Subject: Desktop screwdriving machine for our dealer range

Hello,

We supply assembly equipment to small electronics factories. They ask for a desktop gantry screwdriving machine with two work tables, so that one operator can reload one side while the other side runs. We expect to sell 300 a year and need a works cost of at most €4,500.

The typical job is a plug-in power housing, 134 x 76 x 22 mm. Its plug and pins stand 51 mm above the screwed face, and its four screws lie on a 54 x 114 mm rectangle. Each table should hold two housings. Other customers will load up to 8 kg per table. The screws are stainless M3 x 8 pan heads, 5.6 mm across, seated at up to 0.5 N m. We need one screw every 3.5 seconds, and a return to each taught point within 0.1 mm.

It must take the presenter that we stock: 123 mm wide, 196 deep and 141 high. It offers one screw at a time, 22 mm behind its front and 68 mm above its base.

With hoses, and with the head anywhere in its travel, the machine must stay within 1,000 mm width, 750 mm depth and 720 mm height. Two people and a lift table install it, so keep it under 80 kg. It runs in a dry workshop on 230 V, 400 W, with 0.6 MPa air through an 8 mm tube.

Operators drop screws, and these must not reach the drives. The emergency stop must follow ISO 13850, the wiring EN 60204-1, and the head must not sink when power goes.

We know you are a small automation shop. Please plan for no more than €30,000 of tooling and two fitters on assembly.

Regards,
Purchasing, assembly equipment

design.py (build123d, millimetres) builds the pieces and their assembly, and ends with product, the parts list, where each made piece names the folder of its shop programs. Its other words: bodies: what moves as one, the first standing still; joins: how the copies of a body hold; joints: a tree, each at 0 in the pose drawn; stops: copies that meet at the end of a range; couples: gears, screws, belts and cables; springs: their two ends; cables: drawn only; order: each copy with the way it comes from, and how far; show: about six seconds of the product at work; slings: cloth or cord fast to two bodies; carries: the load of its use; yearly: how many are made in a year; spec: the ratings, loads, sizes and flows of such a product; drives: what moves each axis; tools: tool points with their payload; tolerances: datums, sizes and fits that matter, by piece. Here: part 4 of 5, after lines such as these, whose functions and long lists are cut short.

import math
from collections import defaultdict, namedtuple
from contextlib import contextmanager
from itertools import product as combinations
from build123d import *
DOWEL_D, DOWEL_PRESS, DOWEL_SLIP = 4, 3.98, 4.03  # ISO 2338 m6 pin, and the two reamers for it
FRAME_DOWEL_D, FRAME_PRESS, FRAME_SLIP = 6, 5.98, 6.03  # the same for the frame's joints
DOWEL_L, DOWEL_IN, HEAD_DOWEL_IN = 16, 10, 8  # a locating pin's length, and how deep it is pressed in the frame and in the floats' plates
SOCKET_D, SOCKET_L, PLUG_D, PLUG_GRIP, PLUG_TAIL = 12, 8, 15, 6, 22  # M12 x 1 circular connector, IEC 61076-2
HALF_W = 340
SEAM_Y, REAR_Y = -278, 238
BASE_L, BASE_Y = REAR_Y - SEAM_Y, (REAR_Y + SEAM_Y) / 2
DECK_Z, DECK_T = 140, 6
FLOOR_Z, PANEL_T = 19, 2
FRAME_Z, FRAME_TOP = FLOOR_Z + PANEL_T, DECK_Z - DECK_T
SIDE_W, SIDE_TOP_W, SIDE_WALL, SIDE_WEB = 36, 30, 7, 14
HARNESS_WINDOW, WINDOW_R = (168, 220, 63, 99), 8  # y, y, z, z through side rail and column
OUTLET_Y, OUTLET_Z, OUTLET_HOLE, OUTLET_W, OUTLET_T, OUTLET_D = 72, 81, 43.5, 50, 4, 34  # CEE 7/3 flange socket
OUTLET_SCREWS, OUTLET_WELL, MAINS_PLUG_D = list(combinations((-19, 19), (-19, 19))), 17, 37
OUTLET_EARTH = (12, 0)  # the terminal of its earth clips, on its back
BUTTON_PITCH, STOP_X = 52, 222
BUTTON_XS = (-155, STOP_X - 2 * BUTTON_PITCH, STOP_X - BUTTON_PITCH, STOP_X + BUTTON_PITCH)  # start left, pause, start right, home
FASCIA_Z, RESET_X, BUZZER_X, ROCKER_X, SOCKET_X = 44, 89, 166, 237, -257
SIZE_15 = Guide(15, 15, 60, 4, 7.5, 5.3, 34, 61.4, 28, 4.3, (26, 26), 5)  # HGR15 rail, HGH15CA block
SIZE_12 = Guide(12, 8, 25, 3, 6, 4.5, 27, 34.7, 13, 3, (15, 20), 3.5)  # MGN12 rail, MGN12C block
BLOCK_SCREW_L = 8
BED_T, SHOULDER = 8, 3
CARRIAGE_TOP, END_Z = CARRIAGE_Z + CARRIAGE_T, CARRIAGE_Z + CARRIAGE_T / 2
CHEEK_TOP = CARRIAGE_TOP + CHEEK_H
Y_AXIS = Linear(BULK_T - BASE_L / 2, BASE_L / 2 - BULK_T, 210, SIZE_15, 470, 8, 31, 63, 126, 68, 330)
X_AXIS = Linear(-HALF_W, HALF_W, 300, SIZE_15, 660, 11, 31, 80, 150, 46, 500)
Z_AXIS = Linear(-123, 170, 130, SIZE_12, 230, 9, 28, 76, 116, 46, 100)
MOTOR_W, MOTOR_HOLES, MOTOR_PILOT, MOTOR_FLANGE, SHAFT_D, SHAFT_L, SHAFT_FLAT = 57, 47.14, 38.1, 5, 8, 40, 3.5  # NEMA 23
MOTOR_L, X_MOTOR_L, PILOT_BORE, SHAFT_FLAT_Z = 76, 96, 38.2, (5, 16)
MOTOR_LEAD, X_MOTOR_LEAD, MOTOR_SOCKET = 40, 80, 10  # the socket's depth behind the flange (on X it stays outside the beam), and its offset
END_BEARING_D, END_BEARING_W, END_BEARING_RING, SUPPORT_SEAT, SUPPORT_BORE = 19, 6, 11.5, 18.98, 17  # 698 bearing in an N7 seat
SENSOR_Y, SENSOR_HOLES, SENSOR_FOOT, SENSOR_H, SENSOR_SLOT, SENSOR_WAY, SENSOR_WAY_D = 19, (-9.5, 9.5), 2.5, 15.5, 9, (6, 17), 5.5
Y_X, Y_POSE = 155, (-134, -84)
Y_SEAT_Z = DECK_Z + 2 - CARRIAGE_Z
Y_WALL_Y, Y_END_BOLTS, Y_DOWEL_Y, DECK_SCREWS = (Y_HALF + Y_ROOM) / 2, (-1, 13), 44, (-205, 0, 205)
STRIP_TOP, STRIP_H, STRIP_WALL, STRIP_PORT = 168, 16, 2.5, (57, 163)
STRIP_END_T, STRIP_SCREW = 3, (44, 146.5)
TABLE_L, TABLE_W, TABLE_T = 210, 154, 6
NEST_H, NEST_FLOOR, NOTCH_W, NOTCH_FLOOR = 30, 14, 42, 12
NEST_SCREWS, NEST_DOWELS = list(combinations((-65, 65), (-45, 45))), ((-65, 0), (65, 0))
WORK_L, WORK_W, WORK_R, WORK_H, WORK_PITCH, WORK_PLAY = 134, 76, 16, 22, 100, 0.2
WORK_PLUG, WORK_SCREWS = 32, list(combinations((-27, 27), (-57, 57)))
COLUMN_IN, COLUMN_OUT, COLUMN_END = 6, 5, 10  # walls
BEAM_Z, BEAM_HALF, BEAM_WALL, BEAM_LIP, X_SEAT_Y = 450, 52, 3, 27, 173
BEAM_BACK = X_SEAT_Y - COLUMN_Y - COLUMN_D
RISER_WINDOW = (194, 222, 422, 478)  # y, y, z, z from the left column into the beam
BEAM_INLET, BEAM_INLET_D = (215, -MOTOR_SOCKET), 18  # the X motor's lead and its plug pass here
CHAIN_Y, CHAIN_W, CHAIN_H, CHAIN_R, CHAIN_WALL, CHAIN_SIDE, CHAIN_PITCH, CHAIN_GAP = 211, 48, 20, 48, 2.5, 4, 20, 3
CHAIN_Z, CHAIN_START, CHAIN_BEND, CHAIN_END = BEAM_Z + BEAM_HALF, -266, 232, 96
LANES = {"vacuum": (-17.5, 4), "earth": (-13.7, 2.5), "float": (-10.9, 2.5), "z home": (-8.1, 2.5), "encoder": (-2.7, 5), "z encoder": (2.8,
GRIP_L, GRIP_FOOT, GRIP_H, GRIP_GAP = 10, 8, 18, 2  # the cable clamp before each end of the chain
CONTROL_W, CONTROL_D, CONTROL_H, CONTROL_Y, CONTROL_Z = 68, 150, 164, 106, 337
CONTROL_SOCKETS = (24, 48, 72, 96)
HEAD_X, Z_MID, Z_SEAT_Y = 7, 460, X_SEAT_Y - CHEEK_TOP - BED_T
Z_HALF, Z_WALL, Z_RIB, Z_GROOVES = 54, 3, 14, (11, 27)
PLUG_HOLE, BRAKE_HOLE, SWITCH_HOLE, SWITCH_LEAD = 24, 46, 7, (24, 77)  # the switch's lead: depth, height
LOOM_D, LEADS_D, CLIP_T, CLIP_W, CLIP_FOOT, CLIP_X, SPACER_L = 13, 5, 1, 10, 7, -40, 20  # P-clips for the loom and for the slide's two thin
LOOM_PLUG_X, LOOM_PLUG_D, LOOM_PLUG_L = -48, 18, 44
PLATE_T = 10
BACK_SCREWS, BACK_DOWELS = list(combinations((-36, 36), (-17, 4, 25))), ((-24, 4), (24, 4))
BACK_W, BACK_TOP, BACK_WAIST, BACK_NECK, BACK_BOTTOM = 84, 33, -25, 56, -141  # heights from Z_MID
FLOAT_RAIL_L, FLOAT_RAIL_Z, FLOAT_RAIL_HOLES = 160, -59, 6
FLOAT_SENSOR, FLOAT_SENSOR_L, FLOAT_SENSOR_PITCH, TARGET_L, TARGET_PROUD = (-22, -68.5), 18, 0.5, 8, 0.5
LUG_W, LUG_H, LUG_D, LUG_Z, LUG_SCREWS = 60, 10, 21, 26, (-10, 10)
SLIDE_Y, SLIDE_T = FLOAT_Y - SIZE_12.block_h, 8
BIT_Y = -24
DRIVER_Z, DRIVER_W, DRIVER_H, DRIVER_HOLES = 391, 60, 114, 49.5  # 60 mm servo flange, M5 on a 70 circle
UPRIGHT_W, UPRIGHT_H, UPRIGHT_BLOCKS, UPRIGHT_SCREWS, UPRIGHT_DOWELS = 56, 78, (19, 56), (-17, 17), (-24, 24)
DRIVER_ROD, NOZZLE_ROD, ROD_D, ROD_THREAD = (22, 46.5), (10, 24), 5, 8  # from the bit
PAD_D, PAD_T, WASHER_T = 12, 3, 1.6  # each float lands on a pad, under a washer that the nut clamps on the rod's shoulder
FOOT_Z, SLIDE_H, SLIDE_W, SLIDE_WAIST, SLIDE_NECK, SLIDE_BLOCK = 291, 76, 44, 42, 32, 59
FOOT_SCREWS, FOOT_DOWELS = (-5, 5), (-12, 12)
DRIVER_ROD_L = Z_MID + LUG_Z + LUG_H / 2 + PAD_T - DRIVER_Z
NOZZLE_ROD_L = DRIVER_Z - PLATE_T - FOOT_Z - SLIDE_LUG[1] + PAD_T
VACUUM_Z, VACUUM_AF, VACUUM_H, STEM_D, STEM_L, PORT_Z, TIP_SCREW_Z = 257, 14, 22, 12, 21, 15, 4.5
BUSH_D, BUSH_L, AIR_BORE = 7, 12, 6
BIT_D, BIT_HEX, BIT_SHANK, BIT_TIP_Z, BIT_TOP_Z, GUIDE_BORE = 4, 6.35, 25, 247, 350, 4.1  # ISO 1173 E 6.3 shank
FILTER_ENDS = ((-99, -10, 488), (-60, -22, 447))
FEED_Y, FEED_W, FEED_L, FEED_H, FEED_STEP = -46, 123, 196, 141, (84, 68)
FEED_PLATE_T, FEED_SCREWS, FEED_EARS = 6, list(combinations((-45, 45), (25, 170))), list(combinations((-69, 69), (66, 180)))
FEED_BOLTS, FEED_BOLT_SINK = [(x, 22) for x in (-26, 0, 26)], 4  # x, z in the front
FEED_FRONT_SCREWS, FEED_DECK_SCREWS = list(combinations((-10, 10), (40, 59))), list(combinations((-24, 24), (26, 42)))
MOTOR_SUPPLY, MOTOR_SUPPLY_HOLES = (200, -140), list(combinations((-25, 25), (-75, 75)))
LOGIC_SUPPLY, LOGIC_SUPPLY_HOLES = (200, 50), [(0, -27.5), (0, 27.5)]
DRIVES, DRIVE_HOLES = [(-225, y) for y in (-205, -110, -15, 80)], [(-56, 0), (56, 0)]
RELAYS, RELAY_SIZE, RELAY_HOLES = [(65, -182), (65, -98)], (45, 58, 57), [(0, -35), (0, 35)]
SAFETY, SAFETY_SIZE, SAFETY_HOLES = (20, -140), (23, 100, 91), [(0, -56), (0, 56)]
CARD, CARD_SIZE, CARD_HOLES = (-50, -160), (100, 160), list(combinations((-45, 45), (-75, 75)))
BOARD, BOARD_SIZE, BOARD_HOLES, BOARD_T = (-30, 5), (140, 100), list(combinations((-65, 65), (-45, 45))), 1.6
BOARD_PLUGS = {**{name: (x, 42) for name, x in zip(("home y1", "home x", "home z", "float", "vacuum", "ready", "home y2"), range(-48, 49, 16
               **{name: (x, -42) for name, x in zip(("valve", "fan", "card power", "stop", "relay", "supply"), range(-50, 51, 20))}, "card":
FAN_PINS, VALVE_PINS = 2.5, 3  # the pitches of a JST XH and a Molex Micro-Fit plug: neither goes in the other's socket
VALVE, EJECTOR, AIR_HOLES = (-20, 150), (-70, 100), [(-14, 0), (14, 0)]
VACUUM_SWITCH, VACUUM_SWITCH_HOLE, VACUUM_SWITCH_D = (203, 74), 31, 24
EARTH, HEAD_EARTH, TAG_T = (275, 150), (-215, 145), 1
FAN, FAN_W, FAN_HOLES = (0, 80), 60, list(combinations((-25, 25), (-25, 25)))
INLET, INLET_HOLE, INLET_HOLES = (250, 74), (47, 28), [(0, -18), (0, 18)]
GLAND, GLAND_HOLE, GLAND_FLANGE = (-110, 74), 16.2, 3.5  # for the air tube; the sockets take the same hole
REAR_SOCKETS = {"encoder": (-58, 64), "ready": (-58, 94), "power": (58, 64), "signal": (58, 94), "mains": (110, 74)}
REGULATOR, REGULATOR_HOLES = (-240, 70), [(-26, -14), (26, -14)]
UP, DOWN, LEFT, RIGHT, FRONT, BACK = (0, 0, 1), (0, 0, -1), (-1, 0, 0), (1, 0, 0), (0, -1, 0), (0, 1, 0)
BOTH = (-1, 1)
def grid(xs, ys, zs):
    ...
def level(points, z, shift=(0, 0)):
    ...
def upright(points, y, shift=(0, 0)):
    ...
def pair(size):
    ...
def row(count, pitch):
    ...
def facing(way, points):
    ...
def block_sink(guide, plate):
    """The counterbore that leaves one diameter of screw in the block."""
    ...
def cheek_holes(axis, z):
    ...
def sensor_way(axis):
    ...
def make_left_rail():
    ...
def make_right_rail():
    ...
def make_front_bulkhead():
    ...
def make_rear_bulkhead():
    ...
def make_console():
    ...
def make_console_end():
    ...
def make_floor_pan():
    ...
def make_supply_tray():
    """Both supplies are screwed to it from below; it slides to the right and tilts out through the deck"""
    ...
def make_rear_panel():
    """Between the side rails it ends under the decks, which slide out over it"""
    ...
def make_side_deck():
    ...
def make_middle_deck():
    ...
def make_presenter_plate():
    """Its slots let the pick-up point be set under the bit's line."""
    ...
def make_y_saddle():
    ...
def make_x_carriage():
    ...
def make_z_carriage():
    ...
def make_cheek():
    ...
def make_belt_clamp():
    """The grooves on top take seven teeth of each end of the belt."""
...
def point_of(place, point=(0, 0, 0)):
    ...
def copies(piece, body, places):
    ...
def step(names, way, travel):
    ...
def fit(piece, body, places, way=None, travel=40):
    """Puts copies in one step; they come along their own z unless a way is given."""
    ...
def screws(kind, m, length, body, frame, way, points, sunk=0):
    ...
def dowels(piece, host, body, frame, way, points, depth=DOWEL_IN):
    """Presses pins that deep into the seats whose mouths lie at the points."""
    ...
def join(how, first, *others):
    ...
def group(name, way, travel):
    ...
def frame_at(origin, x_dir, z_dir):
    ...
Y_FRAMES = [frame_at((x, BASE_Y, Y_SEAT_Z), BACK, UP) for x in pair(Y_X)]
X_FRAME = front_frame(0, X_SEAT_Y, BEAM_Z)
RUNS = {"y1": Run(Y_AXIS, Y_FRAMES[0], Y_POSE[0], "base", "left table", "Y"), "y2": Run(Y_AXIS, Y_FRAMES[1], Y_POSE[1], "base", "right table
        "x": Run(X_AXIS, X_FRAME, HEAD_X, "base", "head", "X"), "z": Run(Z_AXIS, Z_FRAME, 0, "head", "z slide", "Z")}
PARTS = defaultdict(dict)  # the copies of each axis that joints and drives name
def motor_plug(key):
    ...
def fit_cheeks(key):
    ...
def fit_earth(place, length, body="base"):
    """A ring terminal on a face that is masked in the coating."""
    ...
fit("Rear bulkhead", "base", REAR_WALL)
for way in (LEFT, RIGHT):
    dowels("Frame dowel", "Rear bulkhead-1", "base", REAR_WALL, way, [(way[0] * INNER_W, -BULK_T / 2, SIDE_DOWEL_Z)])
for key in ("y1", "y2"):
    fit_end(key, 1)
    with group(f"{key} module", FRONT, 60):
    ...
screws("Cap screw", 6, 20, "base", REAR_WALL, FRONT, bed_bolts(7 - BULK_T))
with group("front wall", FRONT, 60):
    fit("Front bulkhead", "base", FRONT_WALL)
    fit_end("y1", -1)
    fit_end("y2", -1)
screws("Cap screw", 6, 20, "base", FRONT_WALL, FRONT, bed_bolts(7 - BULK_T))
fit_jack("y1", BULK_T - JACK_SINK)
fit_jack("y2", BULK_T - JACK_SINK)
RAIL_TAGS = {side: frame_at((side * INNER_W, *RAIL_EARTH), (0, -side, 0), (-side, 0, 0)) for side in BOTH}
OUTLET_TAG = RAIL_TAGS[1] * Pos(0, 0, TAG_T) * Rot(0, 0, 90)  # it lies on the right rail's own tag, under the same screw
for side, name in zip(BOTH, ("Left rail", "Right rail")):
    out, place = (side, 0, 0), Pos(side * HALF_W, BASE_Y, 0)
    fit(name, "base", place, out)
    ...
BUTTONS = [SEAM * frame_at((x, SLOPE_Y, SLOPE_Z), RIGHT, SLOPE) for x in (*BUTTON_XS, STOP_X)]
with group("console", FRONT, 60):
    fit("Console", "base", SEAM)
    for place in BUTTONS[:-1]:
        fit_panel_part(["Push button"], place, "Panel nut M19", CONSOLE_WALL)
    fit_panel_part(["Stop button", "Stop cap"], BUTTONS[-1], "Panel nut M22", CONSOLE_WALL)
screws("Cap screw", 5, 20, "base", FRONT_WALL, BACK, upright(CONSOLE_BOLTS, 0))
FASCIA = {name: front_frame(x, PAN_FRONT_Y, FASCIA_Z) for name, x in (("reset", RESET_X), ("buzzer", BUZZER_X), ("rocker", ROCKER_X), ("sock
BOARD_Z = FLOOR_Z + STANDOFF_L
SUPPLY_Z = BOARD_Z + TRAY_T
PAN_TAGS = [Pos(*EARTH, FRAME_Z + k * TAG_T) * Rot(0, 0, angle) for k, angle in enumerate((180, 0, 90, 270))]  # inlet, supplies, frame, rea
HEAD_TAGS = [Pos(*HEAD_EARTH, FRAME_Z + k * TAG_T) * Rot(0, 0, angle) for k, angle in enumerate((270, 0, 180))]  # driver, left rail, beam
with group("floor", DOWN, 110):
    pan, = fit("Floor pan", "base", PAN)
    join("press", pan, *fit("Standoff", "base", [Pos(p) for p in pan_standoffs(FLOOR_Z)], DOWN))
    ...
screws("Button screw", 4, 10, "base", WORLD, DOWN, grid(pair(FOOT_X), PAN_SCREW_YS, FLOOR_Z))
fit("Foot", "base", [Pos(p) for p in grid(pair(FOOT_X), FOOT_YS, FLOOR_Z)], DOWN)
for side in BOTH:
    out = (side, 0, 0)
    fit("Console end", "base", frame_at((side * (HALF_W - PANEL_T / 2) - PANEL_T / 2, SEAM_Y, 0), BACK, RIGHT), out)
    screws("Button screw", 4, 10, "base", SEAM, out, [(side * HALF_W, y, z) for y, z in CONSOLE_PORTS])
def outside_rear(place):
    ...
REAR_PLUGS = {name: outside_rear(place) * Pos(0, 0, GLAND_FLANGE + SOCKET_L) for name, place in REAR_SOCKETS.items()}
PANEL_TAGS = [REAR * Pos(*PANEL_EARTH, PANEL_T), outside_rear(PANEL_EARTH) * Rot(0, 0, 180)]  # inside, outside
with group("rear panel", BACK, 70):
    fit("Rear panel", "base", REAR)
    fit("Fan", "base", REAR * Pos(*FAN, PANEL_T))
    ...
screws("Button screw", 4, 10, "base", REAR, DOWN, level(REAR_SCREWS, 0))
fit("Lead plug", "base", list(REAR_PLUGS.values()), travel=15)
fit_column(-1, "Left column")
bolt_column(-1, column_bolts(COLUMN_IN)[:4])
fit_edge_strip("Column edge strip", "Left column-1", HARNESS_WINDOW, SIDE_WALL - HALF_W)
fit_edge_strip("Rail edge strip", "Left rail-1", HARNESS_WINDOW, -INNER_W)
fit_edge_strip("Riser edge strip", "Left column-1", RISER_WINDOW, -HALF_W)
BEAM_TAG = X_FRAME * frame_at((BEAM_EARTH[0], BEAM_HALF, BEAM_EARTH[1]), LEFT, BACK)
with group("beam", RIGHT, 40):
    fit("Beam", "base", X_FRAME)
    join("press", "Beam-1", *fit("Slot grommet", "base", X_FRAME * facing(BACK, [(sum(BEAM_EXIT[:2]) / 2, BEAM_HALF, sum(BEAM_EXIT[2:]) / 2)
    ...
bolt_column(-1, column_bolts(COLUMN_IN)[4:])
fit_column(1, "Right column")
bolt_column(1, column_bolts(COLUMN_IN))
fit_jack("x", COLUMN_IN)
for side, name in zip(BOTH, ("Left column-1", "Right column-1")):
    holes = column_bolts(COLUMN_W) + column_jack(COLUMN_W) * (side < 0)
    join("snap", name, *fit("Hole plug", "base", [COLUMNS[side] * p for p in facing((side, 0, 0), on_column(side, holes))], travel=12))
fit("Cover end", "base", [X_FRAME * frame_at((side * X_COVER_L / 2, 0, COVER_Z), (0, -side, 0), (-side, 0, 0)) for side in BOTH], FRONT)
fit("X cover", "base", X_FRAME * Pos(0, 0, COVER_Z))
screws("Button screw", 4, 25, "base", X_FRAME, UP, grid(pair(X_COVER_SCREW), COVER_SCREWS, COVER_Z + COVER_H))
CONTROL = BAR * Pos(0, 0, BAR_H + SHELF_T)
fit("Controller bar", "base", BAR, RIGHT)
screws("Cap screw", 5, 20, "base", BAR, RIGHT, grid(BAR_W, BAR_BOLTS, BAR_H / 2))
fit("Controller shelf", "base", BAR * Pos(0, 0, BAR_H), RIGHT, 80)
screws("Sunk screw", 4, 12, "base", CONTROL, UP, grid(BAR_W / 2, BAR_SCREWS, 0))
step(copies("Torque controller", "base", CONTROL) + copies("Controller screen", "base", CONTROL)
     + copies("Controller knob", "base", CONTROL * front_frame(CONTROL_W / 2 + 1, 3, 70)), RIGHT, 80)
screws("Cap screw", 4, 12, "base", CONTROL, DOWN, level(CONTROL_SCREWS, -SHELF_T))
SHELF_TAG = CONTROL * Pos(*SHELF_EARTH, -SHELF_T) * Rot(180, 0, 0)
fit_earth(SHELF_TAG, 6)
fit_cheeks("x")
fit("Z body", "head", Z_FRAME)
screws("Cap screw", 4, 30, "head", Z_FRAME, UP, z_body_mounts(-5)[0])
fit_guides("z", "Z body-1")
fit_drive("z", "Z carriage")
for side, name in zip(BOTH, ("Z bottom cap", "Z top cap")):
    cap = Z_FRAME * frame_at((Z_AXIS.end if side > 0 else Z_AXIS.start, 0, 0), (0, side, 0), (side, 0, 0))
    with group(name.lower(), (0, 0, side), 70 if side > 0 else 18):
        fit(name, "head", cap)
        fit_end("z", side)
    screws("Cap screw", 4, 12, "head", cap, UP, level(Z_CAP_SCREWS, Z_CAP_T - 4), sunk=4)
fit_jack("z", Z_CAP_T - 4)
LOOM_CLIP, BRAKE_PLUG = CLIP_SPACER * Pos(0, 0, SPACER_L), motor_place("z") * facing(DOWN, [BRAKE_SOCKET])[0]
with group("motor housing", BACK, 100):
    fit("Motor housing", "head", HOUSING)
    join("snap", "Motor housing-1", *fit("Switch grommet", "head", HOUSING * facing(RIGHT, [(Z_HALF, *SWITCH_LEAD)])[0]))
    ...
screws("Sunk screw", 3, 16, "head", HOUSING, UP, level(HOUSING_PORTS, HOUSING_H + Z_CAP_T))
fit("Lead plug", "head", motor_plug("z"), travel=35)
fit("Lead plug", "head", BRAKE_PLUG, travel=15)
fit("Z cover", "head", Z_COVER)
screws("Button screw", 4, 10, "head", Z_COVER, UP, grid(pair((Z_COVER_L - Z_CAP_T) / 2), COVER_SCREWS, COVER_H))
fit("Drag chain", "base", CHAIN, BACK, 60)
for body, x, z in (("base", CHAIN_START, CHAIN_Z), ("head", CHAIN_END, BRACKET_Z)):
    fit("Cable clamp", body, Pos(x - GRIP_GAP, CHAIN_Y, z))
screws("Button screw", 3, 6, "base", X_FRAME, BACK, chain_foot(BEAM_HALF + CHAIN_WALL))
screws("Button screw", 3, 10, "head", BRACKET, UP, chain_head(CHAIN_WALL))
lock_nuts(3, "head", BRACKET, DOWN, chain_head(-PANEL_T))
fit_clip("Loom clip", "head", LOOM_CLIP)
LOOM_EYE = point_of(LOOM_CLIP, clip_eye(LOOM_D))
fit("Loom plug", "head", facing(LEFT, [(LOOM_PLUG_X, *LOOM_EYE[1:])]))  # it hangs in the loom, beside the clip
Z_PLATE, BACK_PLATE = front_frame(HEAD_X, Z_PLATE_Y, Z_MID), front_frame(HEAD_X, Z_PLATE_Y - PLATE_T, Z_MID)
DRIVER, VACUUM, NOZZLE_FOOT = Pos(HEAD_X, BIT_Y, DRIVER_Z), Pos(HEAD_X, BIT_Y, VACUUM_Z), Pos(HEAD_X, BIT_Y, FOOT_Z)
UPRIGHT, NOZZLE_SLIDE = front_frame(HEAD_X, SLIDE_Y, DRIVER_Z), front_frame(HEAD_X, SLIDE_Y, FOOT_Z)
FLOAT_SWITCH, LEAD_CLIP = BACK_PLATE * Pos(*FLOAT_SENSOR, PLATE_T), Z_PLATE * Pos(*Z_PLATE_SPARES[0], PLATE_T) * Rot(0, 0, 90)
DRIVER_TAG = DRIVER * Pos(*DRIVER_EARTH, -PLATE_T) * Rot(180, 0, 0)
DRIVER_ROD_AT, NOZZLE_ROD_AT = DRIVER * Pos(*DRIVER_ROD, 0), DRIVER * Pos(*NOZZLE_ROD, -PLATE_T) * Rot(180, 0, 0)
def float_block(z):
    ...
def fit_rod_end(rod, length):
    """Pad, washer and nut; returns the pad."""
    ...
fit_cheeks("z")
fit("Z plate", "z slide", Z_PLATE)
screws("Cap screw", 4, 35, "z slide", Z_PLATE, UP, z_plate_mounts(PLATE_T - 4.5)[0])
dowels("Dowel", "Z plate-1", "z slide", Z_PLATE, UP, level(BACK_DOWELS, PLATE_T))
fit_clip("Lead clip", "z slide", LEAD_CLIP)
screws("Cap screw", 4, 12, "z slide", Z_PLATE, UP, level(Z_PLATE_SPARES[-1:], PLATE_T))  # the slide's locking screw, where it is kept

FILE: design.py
with group("spindle unit", FRONT, 120):
    fit("Back plate", "z slide", BACK_PLATE)
    fit("Float switch", "z slide", FLOAT_SWITCH, BACK)
    fit("Switch nut", "z slide", BACK_PLATE * Pos(*FLOAT_SENSOR, 0) * Rot(180, 0, 0))
    fit("Float rail", "z slide", float_block(Z_MID + FLOAT_RAIL_Z))
    screws("Cap screw", 3, 10, "z slide", BACK_PLATE, UP, float_rail_holes(PLATE_T + SIZE_12.height - SIZE_12.depth))
    for body, z in (("driver", DRIVER_Z + UPRIGHT_BLOCKS[1]), ("driver", DRIVER_Z + UPRIGHT_BLOCKS[0]), ("nozzle", FOOT_Z + SLIDE_BLOCK)):
        fit("Guide block 12", body, float_block(z), DOWN, z - Z_MID - BACK_BOTTOM + SIZE_12.block_l)
    with group("driver bracket", FRONT, 60):
        fit("Driver upright", "driver", UPRIGHT)
        dowels("Dowel", "Driver upright-1", "driver", UPRIGHT, FRONT, grid(UPRIGHT_DOWELS, 0, SLIDE_T / 2), HEAD_DOWEL_IN)
        fit("Driver shelf", "driver", DRIVER, DOWN)
        dowels("Target pin", "Driver shelf-1", "driver", DRIVER, BACK, [TARGET], TARGET_L - TARGET_PROUD)
        screws("Cap screw", 4, 12, "driver", DRIVER, DOWN, grid(UPRIGHT_SCREWS, SLIDE_MID, 5 - PLATE_T))
        fit_earth(DRIVER_TAG, 6, "driver")
    screws("Cap screw", 3, BLOCK_SCREW_L, "driver", UPRIGHT, UP, float_block_holes(UPRIGHT_BLOCKS, SLIDE_T - block_sink(SIZE_12, SLIDE_T)))
    fit("Driver rod", "driver", DRIVER_ROD_AT, travel=110)
    fit("Driver spring", "driver", DRIVER_ROD_AT, travel=115)
    lug = BACK_PLATE * Pos(0, LUG_Z, PLATE_T)
    fit("Float lug", "z slide", lug, UP)
    screws("Cap screw", 4, 25, "z slide", lug, UP, grid(LUG_SCREWS, 0, LUG_D - 4.5))
    DRIVER_PAD = fit_rod_end(DRIVER_ROD_AT, DRIVER_ROD_L)
    with group("nozzle slide", DOWN, 80):
        fit("Nozzle slide", "nozzle", NOZZLE_SLIDE)
        dowels("Dowel", "Nozzle slide-1", "nozzle", NOZZLE_SLIDE, FRONT, grid(FOOT_DOWELS, 0, SLIDE_T / 2), HEAD_DOWEL_IN)
    screws("Cap screw", 3, BLOCK_SCREW_L, "nozzle", NOZZLE_SLIDE, UP, float_block_holes([SLIDE_BLOCK], SLIDE_T - block_sink(SIZE_12, SLIDE_T)))
    fit("Nozzle spring", "nozzle", NOZZLE_ROD_AT, RIGHT)
    fit("Nozzle rod", "driver", NOZZLE_ROD_AT, travel=100)
    NOZZLE_PAD = fit_rod_end(NOZZLE_ROD_AT, NOZZLE_ROD_L)
    with group("servo driver", UP, 130):
        step(copies("Driver", "driver", DRIVER) + copies("Driver top", "driver", DRIVER * Pos(0, 0, DRIVER_H)) + copies("Driver nose", "driver", DRIVER)
             + copies("Driver spindle", "spindle", DRIVER), UP, 40)
        screws("Button screw", 2.5, 4, "driver", DRIVER, FRONT, DRIVER_FRONT_SCREWS)  # these cover screws come fitted with the driver
        screws("Button screw", 2.5, 4, "driver", DRIVER, LEFT, DRIVER_SIDE_SCREWS)
    screws("Cap screw", 5, 16, "driver", DRIVER, DOWN, grid(pair(DRIVER_HOLES / 2), pair(DRIVER_HOLES / 2), -PLATE_T))
    join("snap", "Driver spindle-1", *fit("Bit", "spindle", Pos(HEAD_X, BIT_Y, BIT_TOP_Z), DOWN))  # the chuck's sprung sleeve locks a ball in the bit's groove
    with group("nozzle", DOWN, 70):
        fit("Vacuum body", "nozzle", VACUUM * Rot(0, 0, 90))
        join("press", "Vacuum body-1", *fit("Guide bush", "nozzle", VACUUM * Pos(0, 0, VACUUM_TOP - BUSH_L)))
        fit("Nozzle tip", "nozzle", VACUUM, DOWN)
        screws("Set screw", 3, 4, "nozzle", VACUUM, RIGHT, [(TIP_FLAT + 4, 0, TIP_SCREW_Z)])
        fit("Nozzle foot", "nozzle", NOZZLE_FOOT)
        fit("Height nut", "nozzle", NOZZLE_FOOT)
        ELBOW = VACUUM * Pos(-VACUUM_AF / 2, 0, PORT_Z)
        step(copies("Vacuum elbow", "nozzle", ELBOW) + copies("Elbow ring", "nozzle", ELBOW * facing(ELBOW_WAY, [ELBOW_MOUTH])[0]), LEFT, 20)
    screws("Cap screw", 4, 12, "nozzle", NOZZLE_FOOT, DOWN, grid(FOOT_SCREWS, SLIDE_MID, 5 - PLATE_T))
screws("Cap screw", 4, 12, "z slide", BACK_PLATE, UP, level(BACK_SCREWS, PLATE_T - 6))
FILTER_WAY = (Vector(FILTER_ENDS[1]) - Vector(FILTER_ENDS[0])).normalized()
fit("Line filter", "z slide", facing(FILTER_WAY, FILTER_ENDS[:1]), LEFT)  # it hangs in the vacuum tube and sways with the loom

# ---------------------------------------------------------------- Decks, covers and tables: they close the base once bridge and head are wired
fit("Middle deck", "base", Pos(0, BASE_Y, FRAME_TOP), BACK, BASE_L + 10)
fit("Side deck", "base", [Pos(side * Y_X, BASE_Y, FRAME_TOP) * Rot(0, 0, 90 - 90 * side) for side in BOTH], BACK, BASE_L + 10)
for frame in Y_FRAMES:
    screws("Sunk screw", 4, 12, "base", frame, UP, grid(DECK_SCREWS, pair(Y_WALL_Y), DECK_Z - Y_SEAT_Z), sunk=STRIP_TOP - DECK_Z)
for key in ("y1", "y2"):
    frame, moves = RUNS[key].frame, RUNS[key].moves
    fit("Y cover", "base", frame * Pos(0, 0, STRIP_TOP - Y_SEAT_Z))
    for side in BOTH:
        end = frame * frame_at((side * BASE_L / 2, 0, DECK_Z - Y_SEAT_Z), (0, side, 0), (side, 0, 0))
        fit("Y end plate", "base", end)
        screws("Button screw", 3, 10, "base", end, UP, grid(pair(STRIP_PORT[0]), STRIP_PORT[1] - DECK_Z, STRIP_END_T))
        screws("Button screw", 4, 10, "base", end, UP, grid(pair(STRIP_SCREW[0]), STRIP_SCREW[1] - DECK_Z, STRIP_END_T))
    table = fit_cheeks(key) * Pos(0, 0, CHEEK_TOP)
    PARTS[key]["table"], = fit("Table", moves, table)
    screws("Sunk screw", 4, 35, moves, table, UP, cheek_holes(Y_AXIS, TABLE_T))
    dowels("Nest dowel", PARTS[key]["table"], moves, table, UP, level(NEST_DOWELS, TABLE_T), TABLE_T)
    nest = table * Pos(0, 0, TABLE_T)
    PARTS[key]["nest"], = fit("Nest", moves, nest)
    screws("Cap screw", 4, 12, moves, nest, UP, level(NEST_SCREWS, NEST_FLOOR - 7))
    for x in pair(WORK_PITCH / 2):
        work = nest * Pos(x, 0, NEST_FLOOR)
        names = copies("Work housing", moves, work) + copies("Work pin", moves, [work * Pos(dx, WORK_PLUG, PLUG_TOP) for dx in pair(9.5)])
        join("rests", PARTS[key]["nest"], step(names, UP, 40)[0])

# ---------------------------------------------------------------- Presenter
FEED_PLATE = Pos(0, FEED_Y, DECK_Z)
FEED = FEED_PLATE * Pos(0, 0, FEED_PLATE_T)
with group("presenter", BACK, REAR_Y - FEED_Y + 10):
    step(copies("Presenter", "base", FEED) + copies("Presenter track", "base", FEED) + copies("Presenter brush", "base", FEED * Pos(0, 0, STEP_Z + 52))
         + copies("Presenter eye", "base", [FEED * Pos(sum(xs) / 2, 0, STEP_Z - 5) for xs, _ in FEED_EYES]) + copies("Presenter sensor", "base", FEED)
         + copies("Presenter lid", "base", FEED * Pos(0, 0, FEED_H - 2)), UP, 40)
    screws("Button screw", 3, 6, "base", FEED, FRONT, upright(FEED_BOLTS, FEED_BOLT_SINK), sunk=FEED_BOLT_SINK)  # these three sets come fitted with the presenter
    screws("Button screw", 2.5, 6, "base", FEED, FRONT, upright(FEED_FRONT_SCREWS, 0))
    screws("Button screw", 2.5, 4, "base", FEED, UP, level(FEED_DECK_SCREWS, STEP_Z - 1))
    fit("Presenter plate", "base", FEED_PLATE, DOWN)
    screws("Sunk screw", 4, 12, "base", FEED_PLATE, DOWN, level(FEED_SCREWS, 0))
screws("Cap screw", 4, 12, "base", FEED_PLATE, UP, level(FEED_EARS, FEED_PLATE_T))
OUTLET = frame_at((HALF_W, OUTLET_Y, OUTLET_Z), BACK, RIGHT)
fit("Outlet", "base", OUTLET)
screws("Sunk screw", 4, 10, "base", OUTLET, UP, level(OUTLET_SCREWS, OUTLET_T))
join("press", "Outlet-1", *fit("Presenter adapter", "base", OUTLET))  # it is plugged in, and held by the outlet's contact springs

# ================================================================ Cables and tubes
def lead(d, finish, *way):
    """A cable through corners (x, y, z), each rounded to 3.3 diameters. A body's name applies to the corners after it."""
    body, path = "base", []
    for item in way:
        if isinstance(item, str):
            body = item
        else:
            path.append((body, Vector(*item)))
    runs = [(b[1] - a[1]).normalized() for a, b in zip(path, path[1:])]
    through = [(*path[0], runs[0])]
    for (body, corner), before, after in zip(path[1:], runs, runs[1:]):
        reach = 3.3 * d * math.tan(math.radians(before.get_angle(after)) / 2)
        through += [(body, corner - before * reach, before), (body, corner + after * reach, after)] if reach > 0.5 else [(body, corner, after)]
    through.append((*path[-1], runs[-1]))
    return {"d": d, "finish": finish, "through": [[body, [round(v, 2) for v in point], [round(v, 3) for v in heading]] for body, point, heading in through]}


def over(point, z):
    return (point[0], point[1], z)


def jumper(d, finish, start, end, z):
    """From one terminal up to height z, across, and down to another."""
    return lead(d, finish, start, over(start, z), over(end, z), end)


def terminal(place, size, k):
    return (place[0] + row(size[2], TERMINAL_PITCH)[k], place[1] + size[1] / 2 - 8, SUPPLY_Z + 21)


def motor_terminal(k):
    return terminal(MOTOR_SUPPLY, MOTOR_SUPPLY_SIZE, k)


def logic_terminal(k):
    return terminal(LOGIC_SUPPLY, LOGIC_SUPPLY_SIZE, k)


def drive_plug(k, name):
    x, y, z = DRIVE_PLUGS[name]
    return (DRIVES[k][0] + x, DRIVES[k][1] + y, FRAME_Z + z)


def card_plug(side, k):
    return (CARD[0] + side * CARD_PLUG_X, CARD[1] + row(7, CARD_PLUG_PITCH)[k], BOARD_Z + CARD_PLUG_Z)


def board_plug(name, pin=0):
    return (BOARD[0] + BOARD_PLUGS[name][0] + pin, BOARD[1] + BOARD_PLUGS[name][1], BOARD_Z + BOARD_T)


def relay_tab(k, pole, end):
    """The poles are 48 V (-1), coil with mirror contact (0) and mains (1); the feed is at the front end (-1)."""
    return (RELAYS[k][0] + 14 * pole, RELAYS[k][1] + 22 * end, FRAME_Z + RELAY_SIZE[2])


def through_relays(finish, start, pole):
    return [jumper(6, finish, start, relay_tab(0, pole, -1), RELAY_Z), jumper(6, finish, relay_tab(0, pole, 1), relay_tab(1, pole, -1), RELAY_Z)]


def from_safety(end, x, z, out):
    """A terminal at the safety relay's front (-1) or rear end, and a point before it."""
    return [(SAFETY[0] + x, SAFETY[1] + end * (SAFETY_SIZE[1] / 2 + reach), z) for reach in (0, out)]


def air_port(place, name, side):
    length, height, _ = AIR_UNITS[name]
    return (place[0], place[1] + side * (length / 2 - 8), FRAME_Z + height + 5)


def earth_tail(tag):
    return point_of(tag, (0, -11, TAG_T))


def from_terminal(point, z):
    return [point, over(point, z)]


def to_terminal(point, z):
    return [over(point, z), point]


def round_the_relays(start):
    return [*from_terminal(start, PANEL_Z), (start[0], SEAM_Y + 55, PANEL_Z)]


def to_panel(d, finish, way, place, depth, window_x):
    """On through a window of the front bulkhead to the back of a panel part."""
    tail, clear = point_of(place, (0, 0, -depth)), point_of(place, (0, 0, -depth - 4 * d))
    return lead(d, finish, *way, (window_x, SEAM_Y + 55, way[-1][2]), (window_x, SEAM_Y + 22, min(max(clear[2], 62), 86)), clear, tail)


def to_vacuum_switch(finish, start, shift):
    x, z = VACUUM_SWITCH[0], VACUUM_SWITCH[1] + shift
    return lead(4, finish, *from_terminal(start, z), (x, 130, z), (x, REAR_Y + PANEL_T - VACUUM_SWITCH_D, z))


def up_the_column(shift, z):
    """Through the left side rail at height z, up the column and into the beam; shift is the line's place across the windows."""
    x, low, high = -HALF_W - 20, sum(HARNESS_WINDOW[:2]) / 2 + shift, sum(RISER_WINDOW[:2]) / 2 + shift / 3
    return [(-250, low, z), (x, low, z), (x, high, 380), (x, high, 440)]


def out_of_beam(shift, z):
    return [(-310, 214 + 0.6 * shift, height) for height in (455, z)]


def through_chain(name):
    y = CHAIN_Y + LANES[name][0]
    arc = [(CHAIN_BEND + CHAIN_R * math.sin(a), y, CHAIN_LOW + CHAIN_R - CHAIN_R * math.cos(a)) for a in (math.pi * k / 6 for k in range(7))]
    clamp = GRIP_GAP + GRIP_L + 6
    return [(CHAIN_START - clamp, y, CHAIN_LOW), (CHAIN_START + 60, y, CHAIN_LOW), *arc[:4], "head", *arc[4:], (CHAIN_END - clamp, y, CHAIN_HIGH)]


def to_the_head(name, finish, way, *rest):
    """A line from the base through column, beam and chain, in its lane."""
    shift, d = LANES[name]
    return lead(d, finish, *way, *up_the_column(shift, way[-1][2]), *out_of_beam(shift, CHAIN_LOW), *through_chain(name), *rest)


def past_the_motor(start, z):
    return [*from_terminal(start, z), (-215, 128, z)]


def loom(dy, dz):
    return [(x, y + dy, z + dz) for x, y, z in LOOM[:-1]] + ["z slide", (LOOM[-1][0], LOOM[-1][1] + dy, LOOM[-1][2] + dz)]


def to_loom_plug(dy, dz):
    return [(x, LOOM_EYE[1] + dy, LOOM_EYE[2] + dz) for x in (35, LOOM_PLUG_X)]


def to_the_slide(name, finish, way, shift, *rest):
    """Two leads: one up to the loom's plug, and one on from it down the loom."""
    return [to_the_head(name, finish, way, *to_loom_plug(*shift)), lead(LANES[name][1], finish, "head", *loom(*shift), *rest)]


def from_plug(place, out):
    return [point_of(place, (0, 0, PLUG_TAIL + reach)) for reach in (0, out)]


def from_rear_socket(name, y):
    x, z = REAR_SOCKETS[name]
    return [(x, REAR_Y + PANEL_T - SOCKET_L, z), (x, y, z)]


def from_controller(d, k, name, x):
    """From a socket at the controller's back down behind the right column, above the mains plug and to its plug in the rear panel."""
    socket, (tail, turn) = point_of(CONTROL, (CONTROL_W / 2, CONTROL_D + 8, CONTROL_SOCKETS[k])), from_plug(REAR_PLUGS[name], 22 + 4 * k)
    y = turn[1]
    return lead(d, BLACK, socket, (socket[0], y + 5, socket[2]), (x, y - 20, socket[2] + 5), (345, y - 20, 235), (312, y, 150), (312, y, HANG_Z), (tail[0] + 70, y, HANG_Z), turn, tail)


HANG_Z, PANEL_Z, RELAY_Z = 108, 82, 98
CHAIN_LOW = CHAIN_Z + CHAIN_H / 2
CHAIN_HIGH = CHAIN_LOW + 2 * CHAIN_R
LOOM = [(LOOM_PLUG_X - LOOM_PLUG_L, *LOOM_EYE[1:]), (-105, *LOOM_EYE[1:]), (-175, 205, 617), (-188, 76, 612), (-163, 44, 560), (-114, 10, 505)]
BLACK, GREY, EARTH_WIRE, AIR, CLEAR_TUBE = "black rubber", "grey plastic", "green plastic", "blue plastic", "white plastic"
POLES = ("red plastic", "black plastic")
INLET_TAIL = (INLET[0], REAR_Y + PANEL_T - 48, INLET[1])
ELBOW_END = Vector(point_of(ELBOW, ELBOW_MOUTH))
FILTER_IN, FILTER_OUT = Vector(FILTER_ENDS[0]), Vector(FILTER_ENDS[0]) + FILTER_WAY * FILTER_L


def to_motor(key, out):
    return from_plug(motor_plug(key), out)[::-1]


def switch_lead(key, z):
    """A point on the way from a home switch down through the bed."""
    return point_of(RUNS[key].frame, (*sensor_way(RUNS[key].axis), z))


def driver_lead(k, out=0):
    return point_of(DRIVER, (-DRIVER_W / 2 - 3 - out, *DRIVER_LEADS[k]))


def cables():
    z_home, lane = switch_lead("z", -BED_T - SWITCH_LEAD[0]), {name: CHAIN_Y + shift for name, (shift, _) in LANES.items()}
    float_tail, clip = point_of(FLOAT_SWITCH, (-2.5, 0, 2 - FLOAT_SENSOR_L)), point_of(LEAD_CLIP, clip_eye(LEADS_D))
    to_inlet, to_supplies, to_rail, to_panel_tag = map(earth_tail, PAN_TAGS)
    to_driver, to_left_rail, to_beam = map(earth_tail, HEAD_TAGS)
    outlet_earth = point_of(OUTLET, (*OUTLET_EARTH, -OUTLET_D))
    feed_tail, x_inlet = point_of(FEED, (30, FEED_L, 25)), point_of(X_FRAME, (*BEAM_INLET, BEAM_BACK / 2))
    return [
        # mains; a lead holds live and neutral, the controller's an earth core too, and is drawn to one of its terminals
        lead(6, BLACK, INLET_TAIL, (INLET[0], 160, INLET[1]), (268, 110, 80), (268, -225, 80), (ROCKER_X + 6, -250, 72), (ROCKER_X + 6, -282, 56), (ROCKER_X + 6, -304, 50)),
        lead(6, BLACK, *from_terminal(logic_terminal(4), 72), (ROCKER_X - 6, -250, 72), (ROCKER_X - 6, -282, 56), (ROCKER_X - 6, -304, 50)),
        jumper(6, BLACK, logic_terminal(3), motor_terminal(0), 80),
        lead(5, BLACK, *from_terminal(logic_terminal(4), OUTLET_Z), (275, OUTLET_Y, OUTLET_Z), point_of(OUTLET, (0, 0, -OUTLET_D))),
        *through_relays(BLACK, logic_terminal(3), 1),
        lead(6, BLACK, *from_rear_socket("mains", 170), (REAR_SOCKETS["mains"][0], 100, RELAY_Z), *to_terminal(relay_tab(1, 1, 1), RELAY_Z)),
        from_controller(6, 0, "mains", 350),
        # earth: inlet to the pan's stud, and from there to the supplies, the right rail and the outlet, the rear panel and the controller's shelf;
        # from a second stud to the left rail, to the beam, and through chain and loom to the driver's shelf, so that no guide carries it
        lead(3, EARTH_WIRE, (INLET[0] + 15, *INLET_TAIL[1:]), (INLET[0] + 15, 178, INLET[1]), over(to_inlet, 50), to_inlet),
        jumper(3, EARTH_WIRE, to_supplies, logic_terminal(2), 66),
        jumper(3, EARTH_WIRE, logic_terminal(2), motor_terminal(2), 68),
        *[lead(3, EARTH_WIRE, *from_terminal(start, 45), earth_tail(RAIL_TAGS[side])) for side, start in zip(BOTH, (to_left_rail, to_rail))],
        lead(3, EARTH_WIRE, earth_tail(OUTLET_TAG), (285, 120, OUTLET_Z), (285, *outlet_earth[1:]), outlet_earth),
        lead(3, EARTH_WIRE, *from_terminal(to_panel_tag, 45), (225, 180, 54), (215, 226, 54), (165, 226, 54), earth_tail(PANEL_TAGS[0])),
        lead(3, EARTH_WIRE, earth_tail(PANEL_TAGS[1]), (165, 248, 104), (340, 248, 104), (362, 240, 130), (362, 240, 300), earth_tail(SHELF_TAG)),
        lead(3, EARTH_WIRE, *from_terminal(to_beam, 68), *up_the_column(0, 68), (-316, 212, 455), (-316, 212, 511), earth_tail(BEAM_TAG)),
        *to_the_slide("earth", EARTH_WIRE, from_terminal(to_driver, 90), (3, 1), (clip[0] - 1.2, clip[1], 440), (clip[0] - 1.2, clip[1], 392),
                      "driver", (-32, 5, 372), (-27, earth_tail(DRIVER_TAG)[1], 372), earth_tail(DRIVER_TAG)),
        # 48 V, step and direction, and the motors
        *through_relays(GREY, motor_terminal(4), -1),
        *[lead(5, GREY, *from_terminal(relay_tab(1, -1, 1), RELAY_Z), (-30, -60, RELAY_Z), *to_terminal(drive_plug(k, "power"), RELAY_Z)) for k in range(4)],
        *[jumper(4, GREY, card_plug(-1, 2 + k), drive_plug(k, "signal"), 71) for k in range(4)],
        lead(7, BLACK, *from_terminal(drive_plug(0, "motor"), 84), (-120, -60, 84), *to_motor("y1", 40)),
        lead(7, BLACK, *from_terminal(drive_plug(1, "motor"), 92), (110, 20, 92), *to_motor("y2", 25)),
        lead(7, BLACK, *from_terminal(drive_plug(2, "motor"), 88), *up_the_column(-10, 88), x_inlet, *to_motor("x", point_of(motor_plug("x"))[0] - PLUG_TAIL - x_inlet[0])),
        to_the_head("z motor", BLACK, from_terminal(drive_plug(3, "motor"), 82), (55, lane["z motor"], CHAIN_HIGH), (55, 272, 620), (140, 272, 628),
                    (140, HOUSING_Y + MOTOR_LEAD, 628), *to_motor("z", 40)),
        to_the_head("z encoder", BLACK, from_terminal(drive_plug(3, "motor"), 76), (45, 240, 602), (45, 268, 590), *from_plug(BRAKE_PLUG, 21)[::-1]),
        # 24 V and the panel
        jumper(4, GREY, logic_terminal(0), board_plug("supply"), 68),
        jumper(4, GREY, board_plug("card power"), card_plug(1, 6), 60),
        jumper(5, GREY, board_plug("card"), card_plug(-1, 6), 64),
        *[lead(1.8, wire, *from_terminal(board_plug("fan", pin), 66), (pin - 12, 200, 66), (pin - 12, REAR_Y - 15, FAN[1] - 28)) for wire, pin in zip(POLES, row(2, FAN_PINS))],
        *[to_panel(3, GREY, round_the_relays(card_plug(1, k) if k else card_plug(-1, 1)), BUTTONS[k], 28, BUTTON_XS[k]) for k in range(4)],
        to_panel(3, GREY, from_terminal(card_plug(1, 0), PANEL_Z), FASCIA["buzzer"], 26, BUZZER_X),
        to_panel(4, GREY, from_terminal(card_plug(-1, 0), PANEL_Z), FASCIA["socket"], 12, SOCKET_X),
        # stop circuit: feed and signal, a sheathed lead for each channel, reset, the contactors' coils with their mirror contacts, and the brake's supply
        *[lead(3, GREY, *from_safety(1, -6, z, 20), *to_terminal(board_plug(name), z)) for name, z in (("relay", 60), ("stop", 72))],
        *[to_panel(4, GREY, from_safety(-1, 5 * side, 92, 33), BUTTONS[4] * Pos(5 * side, 0, 0), 36, STOP_X + 5 * side) for side in BOTH],
        lead(3, GREY, *from_safety(-1, 0, 60, 40), (RESET_X, -230, 45), (RESET_X, -250, 27), (RESET_X, -279, 27), (RESET_X, -296, FASCIA_Z), point_of(FASCIA["reset"], (0, 0, -28))),
        *[lead(3, GREY, *from_safety(end, 6, 104, 14), *to_terminal(relay_tab(k, 0, end), 104)) for k, end in enumerate(BOTH)],
        lead(3, GREY, *from_safety(1, 6, 84, 24), *to_terminal(drive_plug(3, "signal"), 84)),
        # switches
        *[lead(3, BLACK, switch_lead(key, END_Z - 9), switch_lead(key, -22), (side * 110, -200, 92), *to_terminal(board_plug(f"home {key}"), 92)) for side, key in zip(BOTH, ("y1", "y2"))],
        lead(3, BLACK, *past_the_motor(board_plug("home x"), 74), *up_the_column(-4, 74)[:-1], (-360, 206, switch_lead("x", 0)[2]), switch_lead("x", -32), switch_lead("x", END_Z - 9)),
        to_the_head("z home", BLACK, past_the_motor(board_plug("home z"), 78), *[(x, lane["z home"], z) for x, z in ((58, CHAIN_HIGH), (58, 626), (90, 626))],
                    (90, z_home[1], HOUSING_Z + SWITCH_LEAD[1]), z_home, switch_lead("z", END_Z - 9)),
        *to_the_slide("float", BLACK, past_the_motor(board_plug("float"), 86), (3, -3), *[(clip[0] + 1.2, clip[1], z) for z in (440, float_tail[2])], (-28, *float_tail[1:]), float_tail),
        to_vacuum_switch(BLACK, board_plug("vacuum"), -6),
        *[jumper(1.8, wire, board_plug("valve", pin), (VALVE[0] + pin, VALVE[1], FRAME_Z + AIR_UNITS["valve"][1]), 62) for wire, pin in zip(POLES, row(2, VALVE_PINS))],
        lead(4, BLACK, feed_tail, (30, 290, feed_tail[2]), *from_plug(REAR_PLUGS["ready"], 18)[::-1]),
        lead(4, BLACK, *from_rear_socket("ready", 200), *to_terminal(board_plug("ready"), REAR_SOCKETS["ready"][1])),
        # torque controller and driver
        from_controller(5, 1, "signal", 335), from_controller(6, 2, "power", 320), from_controller(5, 3, "encoder", 305),
        lead(5, BLACK, *from_rear_socket("signal", 200), *to_terminal(card_plug(1, 5), REAR_SOCKETS["signal"][1])),
        *to_the_slide("power", BLACK, [*from_rear_socket("power", 200), (REAR_SOCKETS["power"][0], 120, 84), (-215, 120, 84)], (0, -3), "driver", driver_lead(0, 36), driver_lead(0)),
        *to_the_slide("encoder", BLACK, [*from_rear_socket("encoder", 200), (REAR_SOCKETS["encoder"][0], 128, 78), (-215, 128, 78)], (2, 3), (-66, 2, 445),
                      "driver", driver_lead(1, 14), driver_lead(1)),
        lead(4, BLACK, point_of(OUTLET, (8, ADAPTER[1][1], 16)), (356, 80, 160), (322, 120, 148), (312, 165, 150), (316, 205, 215), (300, 275, 175), (280, 280, 112), (45, 280, 112), (45, 280, 171), (45, feed_tail[1], 171)),
        *[lead(LOOM_D, BLACK, "head", *way) for way in (to_loom_plug(0, 0), loom(0, 0))],  # spiral wrap round the loom
        # air and vacuum
        lead(8, AIR, point_of(outside_rear(REGULATOR), (-14, 0, 24)), (-170, REAR_Y + 26, REGULATOR[1]), (-170, 325, 80), (GLAND[0], 325, GLAND[1]), (GLAND[0], 185, GLAND[1]),
             *to_terminal(air_port(VALVE, "valve", 1), 82)),
        jumper(6, AIR, air_port(VALVE, "valve", -1), air_port(EJECTOR, "ejector", -1), 76),
        to_vacuum_switch(CLEAR_TUBE, air_port(EJECTOR, "ejector", 0), 6),
        lead(4, CLEAR_TUBE, *from_terminal(air_port(EJECTOR, "ejector", 1), 82), (-215, 128, 82), *up_the_column(14, 82), *out_of_beam(14, 490), (-308, 215, 542), (-395, 200, 508), (-395, 238, 508),
             (-305, lane["vacuum"], CHAIN_LOW), *through_chain("vacuum"), *to_loom_plug(12, 0), *loom(12, 0)[1:2], *loom(-3, 1)[2:],
             FILTER_IN - FILTER_WAY * 12, FILTER_IN + FILTER_WAY * 6),
        lead(4, CLEAR_TUBE, "z slide", FILTER_OUT - FILTER_WAY * 6, FILTER_OUT + FILTER_WAY * 22, "driver", (-26, -62, 398), (-10, -66, 345), "nozzle", ELBOW_END + ELBOW_WAY * 25, ELBOW_END - ELBOW_WAY * 4),
    ]

if __name__ == "__main__":
    def each(name, piece):
        return [place * piece for place in PLACES[name]]

    assembly = Compound(children=[
        *each("Left rail", make_left_rail()),  # Left rail
        *each("Right rail", make_right_rail()),  # Right rail
        *each("Front bulkhead", make_front_bulkhead()),  # Front bulkhead
        *each("Rear bulkhead", make_rear_bulkhead()),  # Rear bulkhead
        *each("Console", make_console()),  # Console
        *each("Console end", make_console_end()),  # Console end
        *each("Floor pan", make_floor_pan()),  # Floor pan
        *each("Supply tray", make_supply_tray()),  # Supply tray
        *each("Rear panel", make_rear_panel()),  # Rear panel
        *each("Side deck", make_side_deck()),  # Side deck
        *each("Middle deck", make_middle_deck()),  # Middle deck
        *each("Presenter plate", make_presenter_plate()),  # Presenter plate
        *each("Y bed", make_y_bed()),  # Y bed
        *each("Y saddle", make_y_saddle()),  # Y saddle
        *each("Y cover", make_y_cover()),  # Y cover
        *each("Y end plate", make_y_end_plate()),  # Y end plate
        *each("Table", make_table()),  # Table
        *each("Nest", make_nest()),  # Nest
        *each("Cheek", make_cheek()),  # Cheek
        *each("Belt clamp", make_belt_clamp()),  # Belt clamp
        *each("Clamp plate", make_clamp_plate()),  # Clamp plate
        *each("Shaft support", make_shaft_support()),  # Shaft support
        *each("Idler slider", make_idler_slider()),  # Idler slider
        *each("Idler axle", make_idler_axle()),  # Idler axle
        *each("Idler spacer", make_idler_spacer()),  # Idler spacer
        *each("Home flag", make_home_flag()),  # Home flag
        *each("Z flag", make_z_flag()),  # Z flag
        *each("Left column", make_left_column()),  # Left column
        *each("Right column", make_right_column()),  # Right column
        *each("Column cap", make_column_cap()),  # Column cap
        *each("Beam", make_beam()),  # Beam
        *each("Motor hood", make_motor_hood()),  # Motor hood
        *each("X carriage", make_x_carriage()),  # X carriage
        *each("X cover", make_x_cover()),  # X cover
        *each("Cover end", make_cover_end()),  # Cover end
        *each("Controller bar", make_controller_bar()),  # Controller bar
        *each("Controller shelf", make_controller_shelf()),  # Controller shelf
        *each("Z body", make_z_body()),  # Z body
        *each("Z carriage", make_z_carriage()),  # Z carriage
        *each("Z cover", make_z_cover()),  # Z cover
        *each("Z top cap", make_z_top_cap()),  # Z top cap
        *each("Z bottom cap", make_z_bottom_cap()),  # Z bottom cap
        *each("Motor housing", make_motor_housing()),  # Motor housing
        *each("Housing floor", make_housing_floor()),  # Housing floor
        *each("Chain bracket", make_chain_bracket()),  # Chain bracket
        *each("Stop post", make_stop_post()),  # Stop post
        *each("Z plate", make_z_plate()),  # Z plate
        *each("Back plate", make_back_plate()),  # Back plate
        *each("Float lug", make_float_lug()),  # Float lug
        *each("Driver upright", make_driver_upright()),  # Driver upright
        *each("Driver shelf", make_driver_shelf()),  # Driver shelf
        *each("Driver rod", make_driver_rod()),  # Driver rod
        *each("Driver spring", make_driver_spring()),  # Driver spring
        *each("Nozzle slide", make_nozzle_slide()),  # Nozzle slide
        *each("Nozzle foot", make_nozzle_foot()),  # Nozzle foot
        *each("Nozzle rod", make_nozzle_rod()),  # Nozzle rod
        *each("Nozzle spring", make_nozzle_spring()),  # Nozzle spring
        *each("Vacuum body", make_vacuum_body()),  # Vacuum body
        *each("Guide bush", make_guide_bush()),  # Guide bush
        *each("Nozzle tip", make_nozzle_tip()),  # Nozzle tip
        *each("IO board", make_io_board()),  # IO board
        *each("Y rail", make_rail(SIZE_15, Y_AXIS.rail_l, Y_AXIS.rail_holes)),  # Y rail
        *each("X rail", make_rail(SIZE_15, X_AXIS.rail_l, X_AXIS.rail_holes)),  # X rail
        *each("Z rail", make_rail(SIZE_12, Z_AXIS.rail_l, Z_AXIS.rail_holes)),  # Z rail
        *each("Float rail", make_rail(SIZE_12, FLOAT_RAIL_L, FLOAT_RAIL_HOLES)),  # Float rail
        *each("Guide block 15", make_guide_block(SIZE_15)),  # Guide block 15
        *each("Guide block 12", make_guide_block(SIZE_12)),  # Guide block 12
        *each("Stepper", make_stepper(MOTOR_L, MOTOR_LEAD)),  # Stepper
        *each("Stepper shaft", make_stepper_shaft()),  # Stepper shaft
        *each("X motor", make_stepper(X_MOTOR_L, X_MOTOR_LEAD)),  # X motor
        *each("X motor shaft", make_stepper_shaft()),  # X motor shaft
        *each("Z motor", make_stepper(MOTOR_L, MOTOR_LEAD, brake=True)),  # Z motor
        *each("Z motor shaft", make_stepper_shaft()),  # Z motor shaft
        *each("Lead plug", make_lead_plug()),  # Lead plug
        *each("Pulley", make_pulley()),  # Pulley
        *each("Idler wheel", make_idler_wheel()),  # Idler wheel
        *each("Y belt", make_belt(Y_AXIS)),  # Y belt
        *each("X belt", make_belt(X_AXIS)),  # X belt
        *each("Z belt", make_belt(Z_AXIS)),  # Z belt
        *each("Bearing inner ring", make_inner_ring()),  # Bearing inner ring
        *each("Bearing outer ring", make_outer_ring()),  # Bearing outer ring
        *each("Support inner ring", tube(END_BEARING_RING, SHAFT_D, END_BEARING_W)),  # Support inner ring
        *each("Support outer ring", tube(END_BEARING_D, END_BEARING_RING + 0.1, END_BEARING_W)),  # Support outer ring
        *each("Buffer", make_buffer()),  # Buffer
        *each("Home switch", make_home_switch()),  # Home switch
        *each("Float switch", make_float_switch()),  # Float switch
        *each("Switch nut", make_nut(5, 8, 2.5)),  # Switch nut
        *each("Target pin", make_dowel(FRAME_DOWEL_D, TARGET_L)),  # Target pin
        *each("Float pad", tube(PAD_D, ROD_D, PAD_T)),  # Float pad
        *each("Pad washer", tube(PAD_D, 4.3, WASHER_T)),  # Pad washer
        *each("Drag chain", make_drag_chain()),  # Drag chain
        *each("Cable clamp", make_cable_clamp()),  # Cable clamp
        *each("Loom clip", make_clip(LOOM_D)),  # Loom clip
        *each("Lead clip", make_clip(LEADS_D)),  # Lead clip
        *each("Clip spacer", make_clip_spacer()),  # Clip spacer
        *each("Loom plug", make_loom_plug()),  # Loom plug
        *each("Driver", make_driver_case()),  # Driver
        *each("Driver top", make_driver_top()),  # Driver top
        *each("Driver nose", make_driver_nose()),  # Driver nose
        *each("Driver spindle", make_driver_spindle()),  # Driver spindle
        *each("Bit", make_bit()),  # Bit
        *each("Vacuum elbow", make_elbow()),  # Vacuum elbow
        *each("Elbow ring", make_elbow_ring()),  # Elbow ring
        *each("Line filter", make_line_filter()),  # Line filter
        *each("Height nut", make_nut(STEM_D, 18, 6)),  # Height nut
        *each("Lock nut M4", make_nut(4, 7, 5)),  # Lock nut M4
        *each("Lock nut M3", make_nut(3, 5.5, 4)),  # Lock nut M3
        *each("Stud M4", make_stud(4, 12)),  # Stud M4
        *each("Stud M3", make_stud(3, 10)),  # Stud M3
        *each("Nut M3", make_nut(3, 5.5, 2.4)),  # Nut M3
        *each("Cheek dowel", make_dowel(DOWEL_D, 35)),  # Cheek dowel
        *each("Nest dowel", make_dowel(DOWEL_D, DOWEL_L)),  # Nest dowel
        *each("Dowel", make_dowel(DOWEL_D, DOWEL_L)),  # Dowel
        *each("Frame dowel", make_dowel(FRAME_DOWEL_D, DOWEL_L)),  # Frame dowel
        *each("Standoff", make_standoff()),  # Standoff
        *each("Hole plug", make_hole_plug()),  # Hole plug
        *each("Bed grommet", make_grommet(SENSOR_WAY_D, BED_T)),  # Bed grommet
        *each("Motor grommet", make_grommet(BEAM_INLET_D, BEAM_WALL + 1)),  # Motor grommet
        *each("Switch grommet", make_grommet(SWITCH_HOLE, Z_WALL)),  # Switch grommet
        *each("Slot grommet", make_slot_grommet()),  # Slot grommet
        *each("Rail edge strip", make_edge_strip(HARNESS_WINDOW, SIDE_WALL)),  # Rail edge strip
        *each("Column edge strip", make_edge_strip(HARNESS_WINDOW, SIDE_WALL + COLUMN_IN)),  # Column edge strip
        *each("Riser edge strip", make_edge_strip(RISER_WINDOW, COLUMN_IN)),  # Riser edge strip
        *each("Slot cover", make_slot_cover()),  # Slot cover
        *each("Foot", make_foot()),  # Foot
        *each("Presenter", make_presenter_case()),  # Presenter
        *each("Presenter track", make_presenter_track()),  # Presenter track
        *each("Presenter brush", make_presenter_brush()),  # Presenter brush
        *each("Presenter eye", make_presenter_eye()),  # Presenter eye
        *each("Presenter sensor", make_presenter_sensor()),  # Presenter sensor
        *each("Presenter lid", make_presenter_lid()),  # Presenter lid
        *each("Presenter adapter", make_adapter()),  # Presenter adapter
        *each("Outlet", make_outlet()),  # Outlet
        *each("Torque controller", make_controller_case()),  # Torque controller
        *each("Controller screen", make_controller_screen()),  # Controller screen
        *each("Controller knob", make_controller_knob()),  # Controller knob
        *each("Work housing", make_work_housing()),  # Work housing
        *each("Work pin", make_work_pin()),  # Work pin
        *each("Push button", make_push_button()),  # Push button
        *each("Panel nut M19", make_nut(19, 22, 3)),  # Panel nut M19
        *each("Stop button", make_stop_base()),  # Stop button
        *each("Stop cap", make_stop_cap()),  # Stop cap
        *each("Panel nut M22", make_nut(22, 26, 4)),  # Panel nut M22
        *each("Buzzer", make_buzzer_base()),  # Buzzer
        *each("Buzzer lens", make_buzzer_lens()),  # Buzzer lens
        *each("Mains switch", make_rocker_frame()),  # Mains switch
        *each("Mains rocker", make_rocker()),  # Mains rocker
        *each("Pendant socket", make_socket_shell()),  # Pendant socket
        *each("Pendant socket insert", make_socket_insert()),  # Pendant socket insert
        *each("Jack post", make_jack_post()),  # Jack post
        *each("Mains inlet", make_inlet()),  # Mains inlet
        *each("Gland", make_gland()),  # Gland
        *each("Panel socket", make_panel_socket()),  # Panel socket
        *each("Gland nut", make_nut(16, 22, 5)),  # Gland nut
        *each("Fan", make_fan()),  # Fan
        *each("Filter regulator", make_regulator()),  # Filter regulator
        *each("Motor supply", make_motor_supply()),  # Motor supply
        *each("Logic supply", make_logic_supply()),  # Logic supply
        *each("Stepper drive", make_stepper_drive()),  # Stepper drive
        *each("Power relay", make_relay(RELAY_SIZE, RELAY_HOLES)),  # Power relay
        *each("Safety relay", make_relay(SAFETY_SIZE, SAFETY_HOLES)),  # Safety relay
        *each("Motion card", make_motion_card()),  # Motion card
        *each("Air valve", make_valve()),  # Air valve
        *each("Ejector", make_ejector()),  # Ejector
        *each("Vacuum switch", make_vacuum_switch()),  # Vacuum switch
        *each("Earth tag", make_earth_tag()),  # Earth tag
        *each("Button screw M2.5x4", make_button_screw(2.5, 4)),  # Button screw M2.5x4
        *each("Button screw M2.5x6", make_button_screw(2.5, 6)),  # Button screw M2.5x6
        *each("Button screw M3x6", make_button_screw(3, 6)),  # Button screw M3x6
        *each("Button screw M3x8", make_button_screw(3, 8)),  # Button screw M3x8
        *each("Button screw M3x10", make_button_screw(3, 10)),  # Button screw M3x10
        *each("Button screw M4x6", make_button_screw(4, 6)),  # Button screw M4x6
        *each("Button screw M4x8", make_button_screw(4, 8)),  # Button screw M4x8
        *each("Button screw M4x10", make_button_screw(4, 10)),  # Button screw M4x10
        *each("Button screw M4x25", make_button_screw(4, 25)),  # Button screw M4x25
        *each("Button screw M5x16", make_button_screw(5, 16)),  # Button screw M5x16
        *each("Cap screw M3x8", make_cap_screw(3, 8)),  # Cap screw M3x8
        *each("Cap screw M3x10", make_cap_screw(3, 10)),  # Cap screw M3x10
        *each("Cap screw M3x12", make_cap_screw(3, 12)),  # Cap screw M3x12
        *each("Cap screw M4x8", make_cap_screw(4, 8)),  # Cap screw M4x8
        *each("Cap screw M4x12", make_cap_screw(4, 12)),  # Cap screw M4x12
        *each("Cap screw M4x16", make_cap_screw(4, 16)),  # Cap screw M4x16
        *each("Cap screw M4x20", make_cap_screw(4, 20)),  # Cap screw M4x20
        *each("Cap screw M4x25", make_cap_screw(4, 25)),  # Cap screw M4x25
        *each("Cap screw M4x30", make_cap_screw(4, 30)),  # Cap screw M4x30
